We need a clamping nut for ER20 collet chucks in the slim "mini" form, for shops running sliding-head lathes and multi-spindle heads where a normal nut hits the next tool. It screws onto the holder and closes the collet on shanks from 1 to 13 mm. Unscrewing it must also pull the collet back out, which can take 2 kN when it's badly stuck. The collet should clip in and out by hand and stay with the nut. We'd sell about 5,000 a year, nut only.

What it has to fit: the holder has an M24x1 right-hand thread (make ours 6H), 13.5 mm long from its mouth to a shoulder, and an 8° a side taper inside. Collets are to DIN 6499 / ISO 15488: 30° a side nose, 4.8 mm long, 21 mm across at its largest (some are 21.2 with a 0.5 mm land), then a groove 2.8 mm wide with a 17.4 mm root. With an open collet in the holder, the groove's front wall sits 6.4 mm ahead of the mouth. The collet closes by 1 mm and the nut must never bottom before that. Customers already own the mini crown wrench. It goes on from the front, has six teeth at 60°, and wants slots 5 to 5.5 mm wide in a 28 mm outside, within 0.05.

Keep it under 30 mm long and 60 g. The wrench is 200 mm long and people pull it with up to 200 N, so I want a factor of two on that. It should run at 20,000 rpm balanced to G2.5, and the surface that pushes the collet should run true to the thread within 0.02 mm. It lives in coolant and chips and gets wiped at tool changes, so it has to survive that without rusting or wearing out quickly.

The designer's answer:

## What the wrench and the collet ask for

The wrench gives 200 N × 0.2 m = 40 Nm. The nut turns that into thrust against friction in the thread and on the collet's cone. At a friction coefficient of 0.10, the lever is 11.7 × (0.014 + 0.115) + 0.10 × 9 / sin 30° = 3.3 mm, so the thrust is 40,000 / 3.3 = 12 kN. At 0.15 it is about 8 kN. I size for 12 kN.

Closing the collet by 1 mm takes it 0.5 / tan 8° = 3.56 mm into the holder and 0.5 / tan 30° = 0.87 mm further into the nut. The nut therefore travels 4.4 mm, or 4.4 turns.

G2.5 at 20,000 rpm allows the centre of mass to lie 1.2 microns off the axis. On a 49 g nut that is 0.058 g mm.

## Pulling the collet out within 28 mm

Something must reach into the collet's groove, yet let the 21 mm flange past when the collet is clipped in.

| Choice | Option | Result |
|---|---|---|
| Extractor | Separate ring, put in from behind | Must pass thread crests at 22.9 mm, leaving 0.85 mm a side around a 21.2 flange to hold it. Loses |
| | Solid concentric lip | The same grip on a closed collet needs a 19.1 mm opening. The flange would have to shrink 1.9 mm and the collet only closes 1. Loses |
| | **Solid lip, opening off centre** | 20.8 mm opening, so a 21 mm flange is squeezed about 0.2 mm. Chosen |
| Balancing the lip | Pit in the outside, level with the lip | Needs about 21 mm³. At 1 mm deep it is some 5 mm across and leaves 0.8 mm of wall at the thread relief. Loses |
| | **Crescent in the front bore** | At least 3.3 mm of wall remains outside it. Chosen |
| Notch floor | Constant 2.2 mm depth | Leaves 2.4 mm of steel outside the seat at the notch's rear end. Loses |
| | **Floor sloping out at 15°** | Leaves 4.7 mm there. Chosen |

The opening is 0.85 mm off centre. On its wide side the lip reaches in to a radius of 9.55 mm. A fully closed flange has a radius of 10.0 mm, so 0.45 mm still overlaps. The groove's root, at 8.7 mm, stays clear.

The user tilts the collet, hooks its groove over the wide side and rocks it upright. A 0.2 mm chamfer on the lip's rear edge leads the nose in.

## Placing the seat so that nothing bottoms

All heights are from the rear face. The seat is a 30° a side cone from 19.5 down to 16.0 mm, opening from 16 to 20 mm across. Behind it come the flange recess (to 14.4), the lip (to 13.4), the thread relief (to 10.9) and the thread (to 0.4).

A 21 mm collet then seats with its groove's front wall at 15.2, which puts the holder's mouth at 8.8 when open and 13.2 when closed. At the closed end:

- the mouth stops 0.2 mm short of the lip
- the rear face stops 0.3 mm short of the holder's shoulder
- the lip has 0.16 mm left to the groove's rear wall.

At the open end the lip has 0.8 mm to the groove's front wall, and 0.1 mm on a 21.2 flange with its land. The lip is 1.0 mm thick, and these gaps leave little room for more.

The recess is 22.6 mm across, giving the largest flange 0.7 mm a side. The lip's opening reaches 11.25 mm from the axis, inside the thread's crests at 11.46, so a cutter can mill it from the rear.

## The front bore: shank room and balance

The throat is 16 mm across. That clears a 13 mm shank by 1.5 mm a side and lets the collet's 15.5 mm front end come forward.

The off-centre opening unbalances the nut by π × 10.4² × 1 × 0.85 × 0.00785 = 2.3 g mm. A crescent 0.9 mm deep and 3 mm wide, on the lip's heavy side, cancels it. With 1 mm of whole throat behind the crescent and 2 mm in front, the throat is 6 mm deep and the nut 25.5 mm long. Using the full 30 mm would add π × (14² − 8²) × 4.5 × 0.00785 = 15 g and break the mass limit.

## Where 12 kN and 40 Nm go

- **Wall at the relief**, the thinnest that carries the full thrust: 28 outside, 24.4 inside, 1.8 mm thick. 12,000 / 148 mm² = 81 MPa direct. With the seat's spreading force I estimate 250 MPa at the root, which has a 0.5 mm radius.
- **Front ring**: the cone spreads it with 12 / tan 30° = 21 kN. The hoop force is 21 / 2π = 3.3 kN, on about 41 mm² through a notch: 80 MPa.
- **Seat**: 12,000 / 114 mm² projected = 105 MPa, before the collet's slots are deducted.
- **Thread**: 8.4 mm engages at the start, 7.7 mm with the largest flange. Counting half the cylinder as steel, 12,000 / (π × 23 × 7.7 / 2) = 43 MPa.
- **Notches**: six, 5.4 mm wide and 8.3 mm long. Shared by six, 40,000 / (13 × 6) = 513 N each. The flat flank above the 0.5 mm root radius is about 3.6 mm², so roughly 140 MPa.
- **Lip at 2 kN**, collet closed: the flange bears over about 24 mm of arc with a 1.5 mm lever. 6 × 2,000 × 1.5 / (24 × 1²) = 750 MPa on average. The middle carries more, perhaps 1,300 MPa.

## Hard skin, tough core

The seat, lip and notches need a hard surface, while the thin wall needs a core that doesn't crack. A case of 0.3 mm at 58 HRC leaves 1.3 mm of core at the relief after grinding and 0.4 mm in the lip. A 0.5 mm case would leave the lip none.

| Piece | Count | Material | Process |
|---|---|---|---|
| Nut | 1 | 16MnCr5, case-hardened, blackened and oiled | Turned from bar, milled, tumbled, hardened, ground |

At 5,000 a year the nut comes from bar in lots. A forging die wouldn't pay, and the undercuts would need machining anyway.

1. Turn seat, recess, relief, thread and outside in one grip, then part off. The 2.5 mm relief gives the threading tool two and a half pitches to stop in.
2. Turn the front: 1.2 mm outer round, 0.5 mm mouth round.
3. Mill the lip's opening and the crescent from the rear in one grip, so that they lie opposite each other. The opening runs on through the recess's root radius, so no fin is left.
4. Tilt the nut by 15° and mill the notches along their open-ended floors, with a 4 mm cutter that has 0.5 mm corner radii.
5. Tumble, carburise, quench and temper.
6. Grind seat and outside on a threaded arbor, with 0.1 mm of stock a side. The recess gives the wheel its run-out.
7. Blacken and oil.

There are no bought parts and the factory assembles nothing. The user clips in the collet, starts the nut on the holder, inserts the tool and tightens. A leaflet packed with each nut tells them to push the wrench fully home and how to have the chuck balanced.

## Check against the brief

The trials asked for below, not least of the balance, the lip and a wrench half home, hold up the nut's release.

| Target | Verdict |
|---|---|
| 28 mm outside, within 0.05 | Met as drawn; held by grinding |
| Under 30 mm and 60 g | Met: 25.5 mm, about 49 g |
| Wrench slots | Met: six at 60°, 5.4 mm wide. Tooth depth isn't given, so try the fit |
| Shanks to 13 mm | Met: 16 mm throat |
| Full 1 mm closing without bottoming | Met at nominal sizes only: 0.16 mm left between lip and groove, 0.2 mm between mouth and lip, 0.3 mm at the shoulder. To be tested with holders and collets at their limits |
| M24x1 thread, 6H | To be gauged after hardening |
| Clips in and out by hand, stays with the nut | To be tested, above all with 21.2 flanges, which need 0.4 mm of squeeze |
| 40 Nm with a factor of two | To be tested. At 80 Nm the wall sees about 500 MPa against a core yield of about 600 MPa, but one notch bearing it all would see about 1,720 MPa, which isn't shown to hold |
| 2 kN extraction | To be tested |
| Run-out 0.02 mm | To be tested |
| G2.5 at 20,000 rpm | Missed on some nuts: 0.07 g mm against 0.058, before any run-out |
| Coolant and wear | To be tested; the thin black coat depends on its oil film |

Weak spots, all still open:

- **Balance.** As drawn I estimate 0.02 g mm left over. An error of 0.01 mm in both offsets adds about 0.05 and exceeds the limit. Trimming single nuts wouldn't last: the 0.02 mm run-out allowed between seat and thread lets a tightened nut sit 0.01 mm off, which is 49 × 0.01 = 0.49 g mm. Lip and crescent also lie 8 mm apart, which leaves a couple of about 19 g mm². So the nut's leaflet has the chuck balanced in two planes with nut, collet and tool tightened, and a trial on a holder must show whether G2.5 survives loosening and retightening. The buyer must also say whether G2.5 may be reached on the whole chuck instead of the nut alone.
- **Lip.** It sees perhaps 1,300 MPa at 2 kN, and a chipped lip means a new nut. Before release, the stress in its skin and core must be worked out and 2 kN pulled repeatedly on a closed collet. If the lip cracks, the nut needs a tougher steel.
- **Wrench.** If one notch took all 40 Nm, its flank would see about 860 MPa, so the wrench must sit fully home. Half home it can slip and throw a hand against the cutter, so the notches have a root radius of only 0.5 mm. One of 0.8 mm would leave 2 mm² of flat flank, at about 1,500 MPa, and add nothing to the wall. Pulling 80 Nm with the wrench half home must show that it's enough; if not, the notches must be cut deeper.
- **Thread.** It is the grinding datum but isn't ground itself, so quench distortion goes into the run-out. Should that pass 0.02 mm, the thread must be finished after hardening too.
- **Crescent.** It collects chips and must be wiped out too. If a trial in chips shows that a wipe doesn't clear it, it must be redrawn open to the front.

design.py (build123d, millimetres) builds the pieces and their assembly, and ends with product, the parts list, where each made piece names the folder of its shop programs. Its other words: bodies: what moves as one, the first standing still; order: each copy with the way it comes from, and how far; part_of: the larger machine; yearly: how many are made in a year; spec: the ratings, loads, sizes and flows of such a product.

FILE: design.py
"""ER20 mini collet clamping nut. The rear face is at z = 0, the front face is up."""
from math import radians, tan

from build123d import *


# Outside
OUTSIDE_D = 28
LENGTH = 25.5
FRONT_ROUND = 1.2
REAR_CHAMFER = 0.5
THROAT_D = 16
THROAT_DEPTH = 6  # sets the collet back, so that the rear face stops short of the chuck's shoulder
MOUTH_ROUND = 0.5

# Notches for the ER20 mini crown wrench
NOTCHES = 6
NOTCH_WIDTH = 5.4
NOTCH_LENGTH = 8.3
NOTCH_SLOPE = 15
NOTCH_ROOT = 0.5  # small, to leave the wrench more flat flank

# Seat for the nose of an ER20 collet, DIN 6499 / ISO 15488: its face lies 5.5 behind the front when open, 4.7 when closed
SEAT_ANGLE = 30  # a side
SEAT_DEPTH = 3.5  # reaches out far enough to catch the nose of a tilted collet
RECESS_D = 22.6  # houses the collet's 21 mm flange
RECESS_WIDTH = 1.6

# Extraction lip: it floats in the ER20 collet's groove (2.8 wide, root 17.4), open or closed
LIP_D = 20.8  # the flange snaps through, squeezed by 0.2
LIP_OFFSET = 0.85
LIP_WIDTH = 1
LIP_CHAMFER = 0.2  # lead-in for the collet's nose

# Thread M24x1-6H, onto the 13.5 long thread of the ER20M chuck: with the collet closed, the nut covers 13.2 of it
THREAD_D = 24
PITCH = 1
THREAD_LENGTH = 10.5
RELIEF_D = 24.4
RELIEF_WIDTH = 2.5
ROOT = 0.5  # radius in the corners of relief and recess

# Crescent in the throat that balances the lip
BALANCE_OFFSET = 0.9
BALANCE_WIDTH = 3
BALANCE_LAND = 1  # whole throat between it and the seat

SEAT_FRONT = LENGTH - THROAT_DEPTH
SEAT_REAR = SEAT_FRONT - SEAT_DEPTH
SEAT_D = THROAT_D + 2 * SEAT_DEPTH * tan(radians(SEAT_ANGLE))
LIP_FRONT = SEAT_REAR - RECESS_WIDTH
LIP_REAR = LIP_FRONT - LIP_WIDTH
THREAD_FRONT = LIP_REAR - RELIEF_WIDTH
THREAD_REAR = THREAD_FRONT - THREAD_LENGTH
RELIEF_REAR = THREAD_FRONT + (RELIEF_D - THREAD_D) / 2
ENTRY_D = THREAD_D + 2 * THREAD_REAR
BALANCE_REAR = SEAT_FRONT + BALANCE_LAND
NOTCH_END = LENGTH - NOTCH_LENGTH


def make_nut():
    with BuildPart() as nut:
        with BuildSketch(Plane.XZ) as section:
            with BuildLine():
                Polyline(
                    (ENTRY_D / 2, 0),
                    (OUTSIDE_D / 2, 0),
                    (OUTSIDE_D / 2, LENGTH),
                    (THROAT_D / 2, LENGTH),
                    (THROAT_D / 2, SEAT_FRONT),
                    (SEAT_D / 2, SEAT_REAR),
                    (RECESS_D / 2, SEAT_REAR),
                    (RECESS_D / 2, LIP_FRONT),
                    (THROAT_D / 2, LIP_FRONT),
                    (THROAT_D / 2, LIP_REAR),
                    (RELIEF_D / 2, LIP_REAR),
                    (RELIEF_D / 2, RELIEF_REAR),
                    (THREAD_D / 2, THREAD_FRONT),
                    (THREAD_D / 2, THREAD_REAR),
                    close=True,
                )
            make_face()
            roots = section.vertices().filter_by_position(Axis.Y, LIP_REAR, SEAT_REAR)
            fillet(roots.filter_by_position(Axis.X, RECESS_D / 2, RELIEF_D / 2), ROOT)
        revolve(axis=Axis.Z)

        # Rounded front, chamfered rear
        mouth, rim = nut.edges().group_by(Axis.Z)[-1].sort_by(SortBy.RADIUS)
        fillet(rim, FRONT_ROUND)
        fillet(mouth, MOUTH_ROUND)
        chamfer(nut.faces().sort_by(Axis.Z)[0].outer_wire().edges(), REAR_CHAMFER)

        # Off-centre opening of the lip, carried through the recess's root, with its lead-in
        with BuildSketch(Plane.XY.offset(LIP_REAR)):
            with Locations((LIP_OFFSET, 0)):
                Circle(LIP_D / 2)
        extrude(amount=LIP_WIDTH + ROOT, mode=Mode.SUBTRACT)
        chamfer(nut.edges(Select.LAST).group_by(Axis.Z)[0].sort_by(SortBy.RADIUS)[0], LIP_CHAMFER)

        # Balance cut on the lip's wide side
        with BuildSketch(Plane.XY.offset(BALANCE_REAR)):
            with Locations((-BALANCE_OFFSET, 0)):
                Circle(THROAT_D / 2)
        extrude(amount=BALANCE_WIDTH, mode=Mode.SUBTRACT)

        # Wrench notches: each rises from where its floor leaves the outside wall
        run_out = Pos(OUTSIDE_D / 2, 0, NOTCH_END) * Rot(Y=-NOTCH_SLOPE)
        with BuildSketch(*[Rot(Z=i * 360 / NOTCHES) * run_out for i in range(NOTCHES)]):
            RectangleRounded(NOTCH_WIDTH, NOTCH_WIDTH, NOTCH_ROOT, align=(Align.MIN, Align.CENTER))
        extrude(amount=2 * NOTCH_LENGTH, mode=Mode.SUBTRACT)
    return nut.part


if __name__ == "__main__":
    assembly = Compound(children=[
        Location((0, 0, 0)) * make_nut(),  # Nut-1
    ])

product = {
    "name": "ER20 mini collet clamping nut",
    "yearly": 5000,
    "part_of": "ER20 mini collet chuck",
    "pieces": {
        "Nut": {
            "folder": "nut",
            "material": "case-hardening steel 16MnCr5",
            "finish": "blackened steel",
            "threads": [{"male": False, "d": THREAD_D, "pitch": PITCH, "from": [0, 0, THREAD_REAR], "to": [0, 0, THREAD_FRONT]}],
        },
    },
    # It screws on the chuck, 4.4 turns for a collet's 1 mm; chuck and collet are sold apart, so no joint is listed
    "bodies": {"nut": ["Nut-1"]},
    "order": [{"put": ["Nut-1"]}],
    "spec": {
        "size": [OUTSIDE_D, OUTSIDE_D, LENGTH],
        "grams": 49,
        "mates": [["Nut-1", "ER20M nut"]],
        "loads": [
            # The collet's thrust on the seat at 40 Nm
            {"on": "Nut-1", "newtons": 12000, "way": [0, 0, 1], "at": [0, 0, SEAT_FRONT - SEAT_DEPTH / 2]},
            # Drawing a stuck collet out by the lip's wide side
            {"on": "Nut-1", "newtons": 2000, "way": [0, 0, -1], "at": [LIP_OFFSET - LIP_D / 2, 0, LIP_FRONT]},
            # 40 Nm from the wrench, taken as if one notch bore it all
            {"on": "Nut-1", "newtons": 3100, "way": [0, 1, 0], "at": [OUTSIDE_D / 2 - 1, NOTCH_WIDTH / 2, LENGTH - 2]},
        ],
    },
}
